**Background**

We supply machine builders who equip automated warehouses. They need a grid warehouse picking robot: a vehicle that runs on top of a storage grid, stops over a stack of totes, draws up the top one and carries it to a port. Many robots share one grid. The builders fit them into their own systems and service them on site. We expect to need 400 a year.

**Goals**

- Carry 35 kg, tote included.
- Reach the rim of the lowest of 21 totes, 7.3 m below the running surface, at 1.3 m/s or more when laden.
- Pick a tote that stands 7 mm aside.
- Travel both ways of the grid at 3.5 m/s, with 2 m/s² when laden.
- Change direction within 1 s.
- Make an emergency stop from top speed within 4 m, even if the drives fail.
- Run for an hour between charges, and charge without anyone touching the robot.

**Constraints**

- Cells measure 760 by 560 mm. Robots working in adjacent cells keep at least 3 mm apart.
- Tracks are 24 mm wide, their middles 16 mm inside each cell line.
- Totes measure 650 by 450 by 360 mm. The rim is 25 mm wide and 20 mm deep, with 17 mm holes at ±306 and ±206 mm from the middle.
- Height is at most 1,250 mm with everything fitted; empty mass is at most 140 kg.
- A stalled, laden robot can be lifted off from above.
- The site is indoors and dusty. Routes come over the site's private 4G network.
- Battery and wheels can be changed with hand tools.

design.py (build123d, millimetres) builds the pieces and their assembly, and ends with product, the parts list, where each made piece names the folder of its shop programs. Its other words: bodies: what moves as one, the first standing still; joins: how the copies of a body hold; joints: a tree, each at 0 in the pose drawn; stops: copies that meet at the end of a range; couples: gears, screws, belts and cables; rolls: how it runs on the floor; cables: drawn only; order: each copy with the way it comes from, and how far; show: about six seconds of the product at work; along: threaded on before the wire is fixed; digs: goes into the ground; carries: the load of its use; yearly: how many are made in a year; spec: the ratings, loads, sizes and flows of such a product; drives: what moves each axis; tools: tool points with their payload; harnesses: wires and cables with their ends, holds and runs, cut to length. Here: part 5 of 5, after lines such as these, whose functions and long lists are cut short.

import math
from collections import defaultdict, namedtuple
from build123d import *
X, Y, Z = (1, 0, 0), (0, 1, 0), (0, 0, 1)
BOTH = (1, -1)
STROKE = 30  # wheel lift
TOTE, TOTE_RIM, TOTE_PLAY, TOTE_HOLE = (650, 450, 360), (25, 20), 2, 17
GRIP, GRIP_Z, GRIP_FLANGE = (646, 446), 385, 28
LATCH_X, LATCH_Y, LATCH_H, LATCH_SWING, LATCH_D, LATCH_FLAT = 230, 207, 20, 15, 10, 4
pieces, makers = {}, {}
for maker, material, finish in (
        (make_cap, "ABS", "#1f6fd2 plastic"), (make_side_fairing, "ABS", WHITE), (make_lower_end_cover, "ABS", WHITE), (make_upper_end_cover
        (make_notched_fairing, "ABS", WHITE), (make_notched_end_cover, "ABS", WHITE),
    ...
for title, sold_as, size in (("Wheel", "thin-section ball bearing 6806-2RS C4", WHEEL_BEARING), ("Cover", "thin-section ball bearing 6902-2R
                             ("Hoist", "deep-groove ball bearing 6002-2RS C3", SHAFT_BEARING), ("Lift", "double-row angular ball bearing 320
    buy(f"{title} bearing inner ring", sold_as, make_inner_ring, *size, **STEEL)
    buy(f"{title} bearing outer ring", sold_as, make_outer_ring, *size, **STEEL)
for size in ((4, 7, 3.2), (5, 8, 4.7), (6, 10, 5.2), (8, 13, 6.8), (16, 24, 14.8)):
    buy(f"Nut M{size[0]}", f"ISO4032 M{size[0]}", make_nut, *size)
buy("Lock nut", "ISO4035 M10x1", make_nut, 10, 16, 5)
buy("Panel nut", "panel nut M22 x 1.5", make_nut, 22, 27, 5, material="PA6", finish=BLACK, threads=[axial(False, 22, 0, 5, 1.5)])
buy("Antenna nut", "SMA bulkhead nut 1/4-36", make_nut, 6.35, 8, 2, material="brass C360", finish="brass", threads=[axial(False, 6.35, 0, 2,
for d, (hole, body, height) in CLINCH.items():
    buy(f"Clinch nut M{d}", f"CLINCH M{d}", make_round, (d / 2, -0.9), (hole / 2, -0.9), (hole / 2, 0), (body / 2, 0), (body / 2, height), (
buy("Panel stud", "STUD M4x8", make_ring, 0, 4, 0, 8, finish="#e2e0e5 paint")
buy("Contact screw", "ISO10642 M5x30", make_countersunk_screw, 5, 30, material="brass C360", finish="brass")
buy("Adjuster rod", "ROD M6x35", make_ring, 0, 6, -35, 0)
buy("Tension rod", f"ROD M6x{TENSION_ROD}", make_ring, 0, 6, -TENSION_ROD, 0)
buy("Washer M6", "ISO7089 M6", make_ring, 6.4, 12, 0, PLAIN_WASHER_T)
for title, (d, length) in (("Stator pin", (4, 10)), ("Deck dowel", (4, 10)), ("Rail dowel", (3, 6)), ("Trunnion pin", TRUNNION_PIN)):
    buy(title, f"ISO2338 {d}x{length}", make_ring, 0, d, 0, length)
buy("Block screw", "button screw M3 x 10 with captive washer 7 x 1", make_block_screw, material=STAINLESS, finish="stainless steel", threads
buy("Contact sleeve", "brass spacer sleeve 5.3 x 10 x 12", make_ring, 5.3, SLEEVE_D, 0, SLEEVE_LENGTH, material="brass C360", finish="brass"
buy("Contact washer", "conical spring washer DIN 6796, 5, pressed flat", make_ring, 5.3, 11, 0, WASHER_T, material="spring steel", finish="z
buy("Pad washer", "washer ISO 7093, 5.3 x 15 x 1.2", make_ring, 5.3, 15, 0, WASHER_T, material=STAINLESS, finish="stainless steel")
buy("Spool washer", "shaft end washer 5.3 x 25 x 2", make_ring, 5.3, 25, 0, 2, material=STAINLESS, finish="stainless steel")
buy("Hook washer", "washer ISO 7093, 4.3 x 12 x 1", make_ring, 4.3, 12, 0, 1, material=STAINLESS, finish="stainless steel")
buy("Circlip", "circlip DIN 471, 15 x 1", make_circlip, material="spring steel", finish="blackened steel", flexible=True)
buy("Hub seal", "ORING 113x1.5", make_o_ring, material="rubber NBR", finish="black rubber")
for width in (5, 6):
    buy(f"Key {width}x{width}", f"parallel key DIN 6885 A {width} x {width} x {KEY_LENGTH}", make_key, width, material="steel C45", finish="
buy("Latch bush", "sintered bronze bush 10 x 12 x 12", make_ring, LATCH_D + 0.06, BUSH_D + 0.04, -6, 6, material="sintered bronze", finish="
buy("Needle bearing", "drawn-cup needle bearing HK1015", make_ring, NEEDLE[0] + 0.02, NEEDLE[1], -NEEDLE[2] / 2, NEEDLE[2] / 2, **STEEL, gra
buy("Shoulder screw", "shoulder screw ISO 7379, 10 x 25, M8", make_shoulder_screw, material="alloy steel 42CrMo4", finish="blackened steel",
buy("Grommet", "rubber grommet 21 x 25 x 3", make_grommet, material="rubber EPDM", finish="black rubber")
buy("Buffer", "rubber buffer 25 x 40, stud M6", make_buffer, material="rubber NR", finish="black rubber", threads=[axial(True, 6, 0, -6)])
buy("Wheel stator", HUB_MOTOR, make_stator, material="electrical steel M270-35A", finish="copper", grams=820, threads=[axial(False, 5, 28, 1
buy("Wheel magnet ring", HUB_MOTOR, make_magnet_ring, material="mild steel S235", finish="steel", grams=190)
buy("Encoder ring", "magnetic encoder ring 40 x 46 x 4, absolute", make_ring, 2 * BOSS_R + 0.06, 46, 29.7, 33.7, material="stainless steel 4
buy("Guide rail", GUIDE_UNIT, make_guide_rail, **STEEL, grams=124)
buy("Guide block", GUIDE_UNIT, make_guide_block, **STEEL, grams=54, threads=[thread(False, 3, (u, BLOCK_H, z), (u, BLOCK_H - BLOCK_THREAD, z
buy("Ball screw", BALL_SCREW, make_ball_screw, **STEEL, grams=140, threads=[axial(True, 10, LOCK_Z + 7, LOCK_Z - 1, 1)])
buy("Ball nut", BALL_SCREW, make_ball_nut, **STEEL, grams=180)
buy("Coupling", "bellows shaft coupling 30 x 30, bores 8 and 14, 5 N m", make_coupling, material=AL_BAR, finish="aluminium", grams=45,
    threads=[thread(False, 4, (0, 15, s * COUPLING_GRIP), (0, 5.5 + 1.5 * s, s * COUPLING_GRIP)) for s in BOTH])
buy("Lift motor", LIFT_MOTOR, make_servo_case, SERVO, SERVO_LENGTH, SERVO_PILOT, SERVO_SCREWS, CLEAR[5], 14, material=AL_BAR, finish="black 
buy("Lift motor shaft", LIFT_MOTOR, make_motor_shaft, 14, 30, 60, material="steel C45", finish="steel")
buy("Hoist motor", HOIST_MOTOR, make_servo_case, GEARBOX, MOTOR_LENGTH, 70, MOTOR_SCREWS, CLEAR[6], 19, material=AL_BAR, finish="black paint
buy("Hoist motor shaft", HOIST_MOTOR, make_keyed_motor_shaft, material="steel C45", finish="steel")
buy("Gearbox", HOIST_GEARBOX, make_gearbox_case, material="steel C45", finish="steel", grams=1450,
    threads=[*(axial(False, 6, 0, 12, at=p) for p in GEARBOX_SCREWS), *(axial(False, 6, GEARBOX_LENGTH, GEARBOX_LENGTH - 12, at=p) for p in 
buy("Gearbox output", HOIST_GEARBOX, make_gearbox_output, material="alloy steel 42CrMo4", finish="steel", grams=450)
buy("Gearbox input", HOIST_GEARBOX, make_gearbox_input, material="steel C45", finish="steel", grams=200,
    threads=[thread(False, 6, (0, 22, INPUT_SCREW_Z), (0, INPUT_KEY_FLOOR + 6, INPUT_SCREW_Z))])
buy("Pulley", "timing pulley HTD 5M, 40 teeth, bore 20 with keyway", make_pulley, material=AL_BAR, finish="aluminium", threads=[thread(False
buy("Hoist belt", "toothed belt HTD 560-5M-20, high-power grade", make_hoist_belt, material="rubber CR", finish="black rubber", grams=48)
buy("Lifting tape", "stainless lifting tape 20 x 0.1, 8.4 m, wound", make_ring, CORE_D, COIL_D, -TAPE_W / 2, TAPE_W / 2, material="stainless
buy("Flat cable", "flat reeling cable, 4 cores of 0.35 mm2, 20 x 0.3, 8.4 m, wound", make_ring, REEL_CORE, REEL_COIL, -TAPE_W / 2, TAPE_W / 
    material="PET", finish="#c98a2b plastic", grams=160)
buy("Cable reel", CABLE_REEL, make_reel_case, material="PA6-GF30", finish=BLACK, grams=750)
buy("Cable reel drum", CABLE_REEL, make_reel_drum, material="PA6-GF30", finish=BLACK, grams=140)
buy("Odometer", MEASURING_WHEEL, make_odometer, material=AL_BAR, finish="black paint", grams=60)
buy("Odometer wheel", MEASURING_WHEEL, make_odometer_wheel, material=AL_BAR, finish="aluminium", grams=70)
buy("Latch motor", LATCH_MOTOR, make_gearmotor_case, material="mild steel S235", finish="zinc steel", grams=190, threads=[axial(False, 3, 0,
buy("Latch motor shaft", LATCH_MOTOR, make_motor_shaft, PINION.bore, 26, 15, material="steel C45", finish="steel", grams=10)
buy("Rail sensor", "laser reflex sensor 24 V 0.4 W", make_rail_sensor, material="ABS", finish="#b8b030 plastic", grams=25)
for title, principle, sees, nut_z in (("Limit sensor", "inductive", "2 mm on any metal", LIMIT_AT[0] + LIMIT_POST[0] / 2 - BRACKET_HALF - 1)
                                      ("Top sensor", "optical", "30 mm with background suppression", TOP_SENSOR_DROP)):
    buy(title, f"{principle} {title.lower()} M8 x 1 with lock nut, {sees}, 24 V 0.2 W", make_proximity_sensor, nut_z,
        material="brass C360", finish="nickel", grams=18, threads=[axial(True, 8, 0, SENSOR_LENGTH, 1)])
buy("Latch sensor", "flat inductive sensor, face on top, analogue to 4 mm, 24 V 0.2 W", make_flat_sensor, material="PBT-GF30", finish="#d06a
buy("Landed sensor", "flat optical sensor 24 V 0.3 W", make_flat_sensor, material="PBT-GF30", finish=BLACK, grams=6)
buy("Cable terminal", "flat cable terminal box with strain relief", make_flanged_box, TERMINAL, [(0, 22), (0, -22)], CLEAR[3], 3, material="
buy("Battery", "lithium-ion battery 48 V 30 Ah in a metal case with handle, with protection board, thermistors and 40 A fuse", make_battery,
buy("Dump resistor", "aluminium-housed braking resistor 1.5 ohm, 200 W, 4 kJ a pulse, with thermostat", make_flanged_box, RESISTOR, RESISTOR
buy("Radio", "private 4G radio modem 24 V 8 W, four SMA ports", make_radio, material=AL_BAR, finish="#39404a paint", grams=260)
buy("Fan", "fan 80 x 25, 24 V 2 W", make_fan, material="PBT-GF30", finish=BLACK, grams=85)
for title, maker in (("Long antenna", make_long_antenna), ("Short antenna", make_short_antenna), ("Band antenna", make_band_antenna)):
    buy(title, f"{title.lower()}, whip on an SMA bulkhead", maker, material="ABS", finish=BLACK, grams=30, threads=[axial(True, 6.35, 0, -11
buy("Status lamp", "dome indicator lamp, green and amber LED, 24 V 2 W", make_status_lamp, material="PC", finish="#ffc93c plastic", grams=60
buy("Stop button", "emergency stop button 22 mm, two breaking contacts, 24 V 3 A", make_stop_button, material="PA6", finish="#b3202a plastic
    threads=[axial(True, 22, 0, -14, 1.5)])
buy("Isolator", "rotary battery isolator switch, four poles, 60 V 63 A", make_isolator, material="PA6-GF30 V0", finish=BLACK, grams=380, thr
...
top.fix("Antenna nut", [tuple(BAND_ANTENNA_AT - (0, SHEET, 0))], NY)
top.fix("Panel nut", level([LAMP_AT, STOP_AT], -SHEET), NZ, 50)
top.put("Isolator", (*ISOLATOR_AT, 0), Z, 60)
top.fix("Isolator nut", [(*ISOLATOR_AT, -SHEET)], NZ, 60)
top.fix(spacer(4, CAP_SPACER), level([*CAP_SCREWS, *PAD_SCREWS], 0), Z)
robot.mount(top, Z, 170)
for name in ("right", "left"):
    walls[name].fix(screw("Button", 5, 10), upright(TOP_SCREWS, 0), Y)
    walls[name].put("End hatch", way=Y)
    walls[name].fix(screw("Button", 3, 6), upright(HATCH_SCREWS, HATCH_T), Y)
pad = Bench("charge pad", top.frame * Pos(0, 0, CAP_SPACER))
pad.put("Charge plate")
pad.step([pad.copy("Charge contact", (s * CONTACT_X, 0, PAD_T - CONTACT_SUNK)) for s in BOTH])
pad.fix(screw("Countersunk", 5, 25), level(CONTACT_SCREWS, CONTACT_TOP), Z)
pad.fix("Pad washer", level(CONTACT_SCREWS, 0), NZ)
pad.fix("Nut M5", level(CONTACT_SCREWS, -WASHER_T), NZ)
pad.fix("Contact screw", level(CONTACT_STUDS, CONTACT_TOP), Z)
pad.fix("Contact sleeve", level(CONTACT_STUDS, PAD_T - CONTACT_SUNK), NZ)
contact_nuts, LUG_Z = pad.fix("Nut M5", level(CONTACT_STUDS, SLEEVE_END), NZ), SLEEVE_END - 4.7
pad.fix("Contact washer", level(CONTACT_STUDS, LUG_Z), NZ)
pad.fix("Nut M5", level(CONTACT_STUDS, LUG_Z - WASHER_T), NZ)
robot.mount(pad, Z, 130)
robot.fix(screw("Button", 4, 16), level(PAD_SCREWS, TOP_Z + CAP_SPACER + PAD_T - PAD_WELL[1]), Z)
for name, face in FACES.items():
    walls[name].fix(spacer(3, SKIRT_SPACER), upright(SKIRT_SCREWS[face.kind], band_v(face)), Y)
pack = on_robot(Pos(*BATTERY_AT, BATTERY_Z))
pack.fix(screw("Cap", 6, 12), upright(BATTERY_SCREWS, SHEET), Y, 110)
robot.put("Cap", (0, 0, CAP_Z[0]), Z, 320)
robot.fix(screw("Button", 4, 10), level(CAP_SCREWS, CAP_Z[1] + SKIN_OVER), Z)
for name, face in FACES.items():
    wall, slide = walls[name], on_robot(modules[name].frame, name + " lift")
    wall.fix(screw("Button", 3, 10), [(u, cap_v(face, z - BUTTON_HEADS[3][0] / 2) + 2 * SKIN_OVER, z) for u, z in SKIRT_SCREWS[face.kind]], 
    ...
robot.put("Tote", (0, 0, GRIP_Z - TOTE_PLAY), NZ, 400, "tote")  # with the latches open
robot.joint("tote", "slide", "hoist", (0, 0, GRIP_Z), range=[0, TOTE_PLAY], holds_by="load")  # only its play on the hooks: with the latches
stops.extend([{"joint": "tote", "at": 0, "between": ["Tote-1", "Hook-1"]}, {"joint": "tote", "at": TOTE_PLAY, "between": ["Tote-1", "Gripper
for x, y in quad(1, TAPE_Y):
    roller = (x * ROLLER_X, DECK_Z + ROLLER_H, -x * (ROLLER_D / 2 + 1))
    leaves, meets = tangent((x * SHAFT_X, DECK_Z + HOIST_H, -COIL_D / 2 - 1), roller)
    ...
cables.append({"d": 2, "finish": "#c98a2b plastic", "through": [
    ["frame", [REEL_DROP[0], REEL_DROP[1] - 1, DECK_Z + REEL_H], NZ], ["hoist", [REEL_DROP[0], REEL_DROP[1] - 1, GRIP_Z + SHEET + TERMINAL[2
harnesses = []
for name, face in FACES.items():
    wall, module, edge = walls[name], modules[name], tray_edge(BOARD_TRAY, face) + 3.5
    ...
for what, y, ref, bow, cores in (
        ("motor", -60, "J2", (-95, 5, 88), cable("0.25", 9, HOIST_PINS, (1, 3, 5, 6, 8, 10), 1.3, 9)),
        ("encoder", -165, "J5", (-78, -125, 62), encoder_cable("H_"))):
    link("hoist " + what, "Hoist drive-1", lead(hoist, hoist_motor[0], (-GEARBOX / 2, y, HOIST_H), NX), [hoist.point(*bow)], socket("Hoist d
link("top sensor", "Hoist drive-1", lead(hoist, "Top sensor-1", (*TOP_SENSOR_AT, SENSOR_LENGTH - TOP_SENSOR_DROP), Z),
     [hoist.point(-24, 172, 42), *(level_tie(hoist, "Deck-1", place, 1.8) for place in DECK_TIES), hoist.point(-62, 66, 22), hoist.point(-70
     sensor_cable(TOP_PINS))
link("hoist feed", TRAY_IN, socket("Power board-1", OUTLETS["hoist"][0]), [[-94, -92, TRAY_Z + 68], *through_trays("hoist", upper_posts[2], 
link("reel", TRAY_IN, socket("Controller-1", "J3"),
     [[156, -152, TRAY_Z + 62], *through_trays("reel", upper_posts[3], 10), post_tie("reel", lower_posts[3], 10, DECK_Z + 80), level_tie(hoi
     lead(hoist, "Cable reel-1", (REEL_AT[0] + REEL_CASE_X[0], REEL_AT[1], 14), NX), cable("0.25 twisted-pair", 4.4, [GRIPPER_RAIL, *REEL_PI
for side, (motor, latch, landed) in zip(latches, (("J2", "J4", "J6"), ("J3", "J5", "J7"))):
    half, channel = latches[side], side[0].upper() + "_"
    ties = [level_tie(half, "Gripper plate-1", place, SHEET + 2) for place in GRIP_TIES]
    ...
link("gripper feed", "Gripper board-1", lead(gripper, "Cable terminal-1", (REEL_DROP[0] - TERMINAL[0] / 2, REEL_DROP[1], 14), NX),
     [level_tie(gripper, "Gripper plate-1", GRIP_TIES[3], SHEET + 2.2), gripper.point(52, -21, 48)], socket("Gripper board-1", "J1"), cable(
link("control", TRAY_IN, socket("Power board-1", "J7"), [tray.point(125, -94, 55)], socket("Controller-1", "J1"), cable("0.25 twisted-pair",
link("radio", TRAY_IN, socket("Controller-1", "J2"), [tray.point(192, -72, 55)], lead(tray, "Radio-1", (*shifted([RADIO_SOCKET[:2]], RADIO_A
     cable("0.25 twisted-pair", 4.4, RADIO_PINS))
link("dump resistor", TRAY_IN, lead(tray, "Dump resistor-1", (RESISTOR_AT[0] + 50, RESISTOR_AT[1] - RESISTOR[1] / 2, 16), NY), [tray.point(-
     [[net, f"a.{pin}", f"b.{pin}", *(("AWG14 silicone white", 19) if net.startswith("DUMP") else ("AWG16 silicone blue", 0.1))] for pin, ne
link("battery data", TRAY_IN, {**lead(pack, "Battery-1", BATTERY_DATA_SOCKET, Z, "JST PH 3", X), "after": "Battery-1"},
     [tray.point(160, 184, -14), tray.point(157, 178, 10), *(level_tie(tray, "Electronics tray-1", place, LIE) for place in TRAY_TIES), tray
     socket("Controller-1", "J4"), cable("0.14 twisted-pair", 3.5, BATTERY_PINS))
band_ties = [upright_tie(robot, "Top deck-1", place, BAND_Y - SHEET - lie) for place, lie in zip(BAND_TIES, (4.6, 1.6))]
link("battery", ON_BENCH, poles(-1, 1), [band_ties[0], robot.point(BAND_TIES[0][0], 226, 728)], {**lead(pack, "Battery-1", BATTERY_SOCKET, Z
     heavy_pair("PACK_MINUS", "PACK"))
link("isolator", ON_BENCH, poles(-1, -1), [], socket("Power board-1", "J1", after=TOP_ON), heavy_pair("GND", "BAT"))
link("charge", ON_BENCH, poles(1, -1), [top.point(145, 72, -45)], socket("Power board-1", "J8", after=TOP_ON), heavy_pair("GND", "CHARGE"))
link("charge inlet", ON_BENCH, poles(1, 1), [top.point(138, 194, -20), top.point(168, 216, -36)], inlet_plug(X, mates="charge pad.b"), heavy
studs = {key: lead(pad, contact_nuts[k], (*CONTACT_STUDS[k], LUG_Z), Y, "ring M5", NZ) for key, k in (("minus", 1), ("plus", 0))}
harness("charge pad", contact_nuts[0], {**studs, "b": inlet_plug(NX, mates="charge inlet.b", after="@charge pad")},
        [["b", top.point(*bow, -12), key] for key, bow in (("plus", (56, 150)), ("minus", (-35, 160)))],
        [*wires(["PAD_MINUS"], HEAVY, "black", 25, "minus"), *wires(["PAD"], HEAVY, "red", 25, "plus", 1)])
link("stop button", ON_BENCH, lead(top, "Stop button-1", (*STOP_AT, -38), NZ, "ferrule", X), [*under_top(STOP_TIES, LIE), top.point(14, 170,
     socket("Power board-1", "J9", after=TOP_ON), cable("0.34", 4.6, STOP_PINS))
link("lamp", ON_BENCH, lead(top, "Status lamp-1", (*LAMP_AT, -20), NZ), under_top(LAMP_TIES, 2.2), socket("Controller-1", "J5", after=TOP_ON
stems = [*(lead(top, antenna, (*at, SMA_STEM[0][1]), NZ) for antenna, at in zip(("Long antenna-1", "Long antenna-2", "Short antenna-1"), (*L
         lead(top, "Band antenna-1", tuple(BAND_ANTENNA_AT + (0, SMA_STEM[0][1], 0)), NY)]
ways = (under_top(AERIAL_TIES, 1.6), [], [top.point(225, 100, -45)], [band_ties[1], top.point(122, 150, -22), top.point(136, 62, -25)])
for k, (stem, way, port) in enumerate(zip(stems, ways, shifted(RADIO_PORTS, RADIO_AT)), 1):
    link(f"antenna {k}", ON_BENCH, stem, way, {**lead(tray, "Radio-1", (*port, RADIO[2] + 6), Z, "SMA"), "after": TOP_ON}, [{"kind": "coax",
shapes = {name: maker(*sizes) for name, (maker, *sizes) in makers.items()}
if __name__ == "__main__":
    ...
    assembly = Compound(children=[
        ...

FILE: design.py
        *[at * shapes["Antenna nut"] for at in places["Antenna nut"]],  # Antenna nut
        *[at * shapes["Clinch nut M4"] for at in places["Clinch nut M4"]],  # Clinch nut M4
        *[at * shapes["Clinch nut M6"] for at in places["Clinch nut M6"]],  # Clinch nut M6
        *[at * shapes["Panel stud"] for at in places["Panel stud"]],  # Panel stud
        *[at * shapes["Contact screw"] for at in places["Contact screw"]],  # Contact screw
        *[at * shapes["Adjuster rod"] for at in places["Adjuster rod"]],  # Adjuster rod
        *[at * shapes["Tension rod"] for at in places["Tension rod"]],  # Tension rod
        *[at * shapes["Washer M6"] for at in places["Washer M6"]],  # Washer M6
        *[at * shapes["Stator pin"] for at in places["Stator pin"]],  # Stator pin
        *[at * shapes["Deck dowel"] for at in places["Deck dowel"]],  # Deck dowel
        *[at * shapes["Rail dowel"] for at in places["Rail dowel"]],  # Rail dowel
        *[at * shapes["Trunnion pin"] for at in places["Trunnion pin"]],  # Trunnion pin
        *[at * shapes["Block screw"] for at in places["Block screw"]],  # Block screw
        *[at * shapes["Contact sleeve"] for at in places["Contact sleeve"]],  # Contact sleeve
        *[at * shapes["Contact washer"] for at in places["Contact washer"]],  # Contact washer
        *[at * shapes["Pad washer"] for at in places["Pad washer"]],  # Pad washer
        *[at * shapes["Spool washer"] for at in places["Spool washer"]],  # Spool washer
        *[at * shapes["Hook washer"] for at in places["Hook washer"]],  # Hook washer
        *[at * shapes["Circlip"] for at in places["Circlip"]],  # Circlip
        *[at * shapes["Hub seal"] for at in places["Hub seal"]],  # Hub seal
        *[at * shapes["Key 5x5"] for at in places["Key 5x5"]],  # Key 5x5
        *[at * shapes["Key 6x6"] for at in places["Key 6x6"]],  # Key 6x6
        *[at * shapes["Latch bush"] for at in places["Latch bush"]],  # Latch bush
        *[at * shapes["Needle bearing"] for at in places["Needle bearing"]],  # Needle bearing
        *[at * shapes["Shoulder screw"] for at in places["Shoulder screw"]],  # Shoulder screw
        *[at * shapes["Grommet"] for at in places["Grommet"]],  # Grommet
        *[at * shapes["Buffer"] for at in places["Buffer"]],  # Buffer
        *[at * shapes["Wheel stator"] for at in places["Wheel stator"]],  # Wheel stator
        *[at * shapes["Wheel magnet ring"] for at in places["Wheel magnet ring"]],  # Wheel magnet ring
        *[at * shapes["Encoder ring"] for at in places["Encoder ring"]],  # Encoder ring
        *[at * shapes["Guide rail"] for at in places["Guide rail"]],  # Guide rail
        *[at * shapes["Guide block"] for at in places["Guide block"]],  # Guide block
        *[at * shapes["Ball screw"] for at in places["Ball screw"]],  # Ball screw

        *[at * shapes["Ball nut"] for at in places["Ball nut"]],  # Ball nut
        *[at * shapes["Coupling"] for at in places["Coupling"]],  # Coupling
        *[at * shapes["Lift motor"] for at in places["Lift motor"]],  # Lift motor
        *[at * shapes["Lift motor shaft"] for at in places["Lift motor shaft"]],  # Lift motor shaft
        *[at * shapes["Hoist motor"] for at in places["Hoist motor"]],  # Hoist motor
        *[at * shapes["Hoist motor shaft"] for at in places["Hoist motor shaft"]],  # Hoist motor shaft
        *[at * shapes["Gearbox"] for at in places["Gearbox"]],  # Gearbox
        *[at * shapes["Gearbox output"] for at in places["Gearbox output"]],  # Gearbox output
        *[at * shapes["Gearbox input"] for at in places["Gearbox input"]],  # Gearbox input
        *[at * shapes["Pulley"] for at in places["Pulley"]],  # Pulley
        *[at * shapes["Hoist belt"] for at in places["Hoist belt"]],  # Hoist belt
        *[at * shapes["Lifting tape"] for at in places["Lifting tape"]],  # Lifting tape
        *[at * shapes["Flat cable"] for at in places["Flat cable"]],  # Flat cable
        *[at * shapes["Cable reel"] for at in places["Cable reel"]],  # Cable reel
        *[at * shapes["Cable reel drum"] for at in places["Cable reel drum"]],  # Cable reel drum
        *[at * shapes["Odometer"] for at in places["Odometer"]],  # Odometer
        *[at * shapes["Odometer wheel"] for at in places["Odometer wheel"]],  # Odometer wheel
        *[at * shapes["Latch motor"] for at in places["Latch motor"]],  # Latch motor
        *[at * shapes["Latch motor shaft"] for at in places["Latch motor shaft"]],  # Latch motor shaft
        *[at * shapes["Rail sensor"] for at in places["Rail sensor"]],  # Rail sensor
        *[at * shapes["Limit sensor"] for at in places["Limit sensor"]],  # Limit sensor
        *[at * shapes["Top sensor"] for at in places["Top sensor"]],  # Top sensor
        *[at * shapes["Latch sensor"] for at in places["Latch sensor"]],  # Latch sensor
        *[at * shapes["Landed sensor"] for at in places["Landed sensor"]],  # Landed sensor
        *[at * shapes["Cable terminal"] for at in places["Cable terminal"]],  # Cable terminal
        *[at * shapes["Battery"] for at in places["Battery"]],  # Battery
        *[at * shapes["Dump resistor"] for at in places["Dump resistor"]],  # Dump resistor
        *[at * shapes["Radio"] for at in places["Radio"]],  # Radio
        *[at * shapes["Fan"] for at in places["Fan"]],  # Fan
        *[at * shapes["Long antenna"] for at in places["Long antenna"]],  # Long antenna
        *[at * shapes["Short antenna"] for at in places["Short antenna"]],  # Short antenna
        *[at * shapes["Band antenna"] for at in places["Band antenna"]],  # Band antenna
        *[at * shapes["Status lamp"] for at in places["Status lamp"]],  # Status lamp
        *[at * shapes["Stop button"] for at in places["Stop button"]],  # Stop button
        *[at * shapes["Isolator"] for at in places["Isolator"]],  # Isolator
        *[at * shapes["Isolator nut"] for at in places["Isolator nut"]],  # Isolator nut
        *[at * shapes["Tote"] for at in places["Tote"]],  # Tote
        *[at * shapes["Button screw M5x10"] for at in places["Button screw M5x10"]],  # Button screw M5x10
        *[at * shapes["Countersunk screw M4x16"] for at in places["Countersunk screw M4x16"]],  # Countersunk screw M4x16
        *[at * shapes["Countersunk screw M3x8"] for at in places["Countersunk screw M3x8"]],  # Countersunk screw M3x8
        *[at * shapes["Cap screw M3x8"] for at in places["Cap screw M3x8"]],  # Cap screw M3x8
        *[at * shapes["Cap screw M5x20"] for at in places["Cap screw M5x20"]],  # Cap screw M5x20
        *[at * shapes["Cap screw M4x22"] for at in places["Cap screw M4x22"]],  # Cap screw M4x22
        *[at * shapes["Cap screw M5x16"] for at in places["Cap screw M5x16"]],  # Cap screw M5x16
        *[at * shapes["Set screw M4x8"] for at in places["Set screw M4x8"]],  # Set screw M4x8
        *[at * shapes["Cap screw M8x30"] for at in places["Cap screw M8x30"]],  # Cap screw M8x30
        *[at * shapes["Cap screw M8x20"] for at in places["Cap screw M8x20"]],  # Cap screw M8x20
        *[at * shapes["Cap screw M4x12"] for at in places["Cap screw M4x12"]],  # Cap screw M4x12
        *[at * shapes["Countersunk screw M3x10"] for at in places["Countersunk screw M3x10"]],  # Countersunk screw M3x10
        *[at * shapes["Countersunk screw M5x16"] for at in places["Countersunk screw M5x16"]],  # Countersunk screw M5x16
        *[at * shapes["Cap screw M3x16"] for at in places["Cap screw M3x16"]],  # Cap screw M3x16
        *[at * shapes["Cap screw M6x30"] for at in places["Cap screw M6x30"]],  # Cap screw M6x30
        *[at * shapes["Cap screw M6x16"] for at in places["Cap screw M6x16"]],  # Cap screw M6x16
        *[at * shapes["Set screw M6x8"] for at in places["Set screw M6x8"]],  # Set screw M6x8
        *[at * shapes["Cap screw M6x20"] for at in places["Cap screw M6x20"]],  # Cap screw M6x20
        *[at * shapes["Set screw M5x12"] for at in places["Set screw M5x12"]],  # Set screw M5x12
        *[at * shapes["Button screw M5x12"] for at in places["Button screw M5x12"]],  # Button screw M5x12
        *[at * shapes["Countersunk screw M4x10"] for at in places["Countersunk screw M4x10"]],  # Countersunk screw M4x10
        *[at * shapes["Button screw M4x8"] for at in places["Button screw M4x8"]],  # Button screw M4x8
        *[at * shapes["Spacer M3x8"] for at in places["Spacer M3x8"]],  # Spacer M3x8
        *[at * shapes["Button screw M3x6"] for at in places["Button screw M3x6"]],  # Button screw M3x6
        *[at * shapes["Button screw M6x12"] for at in places["Button screw M6x12"]],  # Button screw M6x12
        *[at * shapes["Countersunk screw M3x16"] for at in places["Countersunk screw M3x16"]],  # Countersunk screw M3x16
        *[at * shapes["Set screw M3x5"] for at in places["Set screw M3x5"]],  # Set screw M3x5
        *[at * shapes["Button screw M4x10"] for at in places["Button screw M4x10"]],  # Button screw M4x10
        *[at * shapes["Button screw M3x10"] for at in places["Button screw M3x10"]],  # Button screw M3x10
        *[at * shapes["Spacer M8x150"] for at in places["Spacer M8x150"]],  # Spacer M8x150
        *[at * shapes["Button screw M4x6"] for at in places["Button screw M4x6"]],  # Button screw M4x6
        *[at * shapes["Cap screw M4x35"] for at in places["Cap screw M4x35"]],  # Cap screw M4x35
        *[at * shapes["Button screw M6x16"] for at in places["Button screw M6x16"]],  # Button screw M6x16
        *[at * shapes["Spacer M4x14"] for at in places["Spacer M4x14"]],  # Spacer M4x14
        *[at * shapes["Countersunk screw M5x25"] for at in places["Countersunk screw M5x25"]],  # Countersunk screw M5x25
        *[at * shapes["Button screw M4x16"] for at in places["Button screw M4x16"]],  # Button screw M4x16
        *[at * shapes["Spacer M3x18"] for at in places["Spacer M3x18"]],  # Spacer M3x18
        *[at * shapes["Cap screw M6x12"] for at in places["Cap screw M6x12"]],  # Cap screw M6x12
        *[at * shapes["Spacer M4x34"] for at in places["Spacer M4x34"]],  # Spacer M4x34
        *[at * shapes["Spacer M4x15"] for at in places["Spacer M4x15"]],  # Spacer M4x15
    ])

X_LIFTS, Y_LIFTS, LATCHES = ("front lift", "rear lift"), ("right lift", "left lift"), ("front latch", "rear latch")
product = {
    "name": "Grid warehouse picking robot",
    "yearly": 400,
    "pieces": pieces, "bodies": bodies, "joins": joins, "joints": joints, "couples": couples, "stops": stops, "drives": drives,
    "rolls": {"along": X, "wheels": [[wheels[name, s].name, wheels[name, s].tyre] for name in ("front", "rear") for s in BOTH] + [["rear odometer", modules["rear"].measuring_wheel]]},
    "tools": [{"on": "Gripper plate-1", "at": [0, 0, GRIP_Z], "payload_kg": 35}],  # with the tote
    "digs": [copy for body in ("hoist", "tote", *LATCHES, "front latch pinion", "rear latch pinion") for copy in bodies[body]],
    "carries": [{"on": [f"Hook-{k}" for k in range(1, 9)], "newtons": 350}],
    "cables": cables, "harnesses": harnesses, "order": robot.steps,
    "show": [{"move": {"roll": 760}, "seconds": 1.2},
             {"move": {**dict.fromkeys(Y_LIFTS, -STROKE / 2)}, "seconds": 0.4},
             {"move": {"winch": 700}, "seconds": 1},
             {"move": {"tote": TOTE_PLAY}, "seconds": 0.1},
             {"move": dict.fromkeys(LATCHES, LATCH_SWING), "seconds": 0.3},
             {"move": dict.fromkeys(LATCHES, 0), "seconds": 0.3},
             {"move": {"tote": 0}, "seconds": 0.1},
             {"move": {"winch": 0}, "seconds": 1},
             {"move": {**dict.fromkeys(X_LIFTS, STROKE)}, "seconds": 0.5},
             {"move": {wheels[name, s].name: way * 400 for name, way in (("right", 1), ("left", -1)) for s in BOTH}, "seconds": 1.1}],
    "spec": {"size": [755, 555, 1112], "grams": 120000, "volts": 48},
}
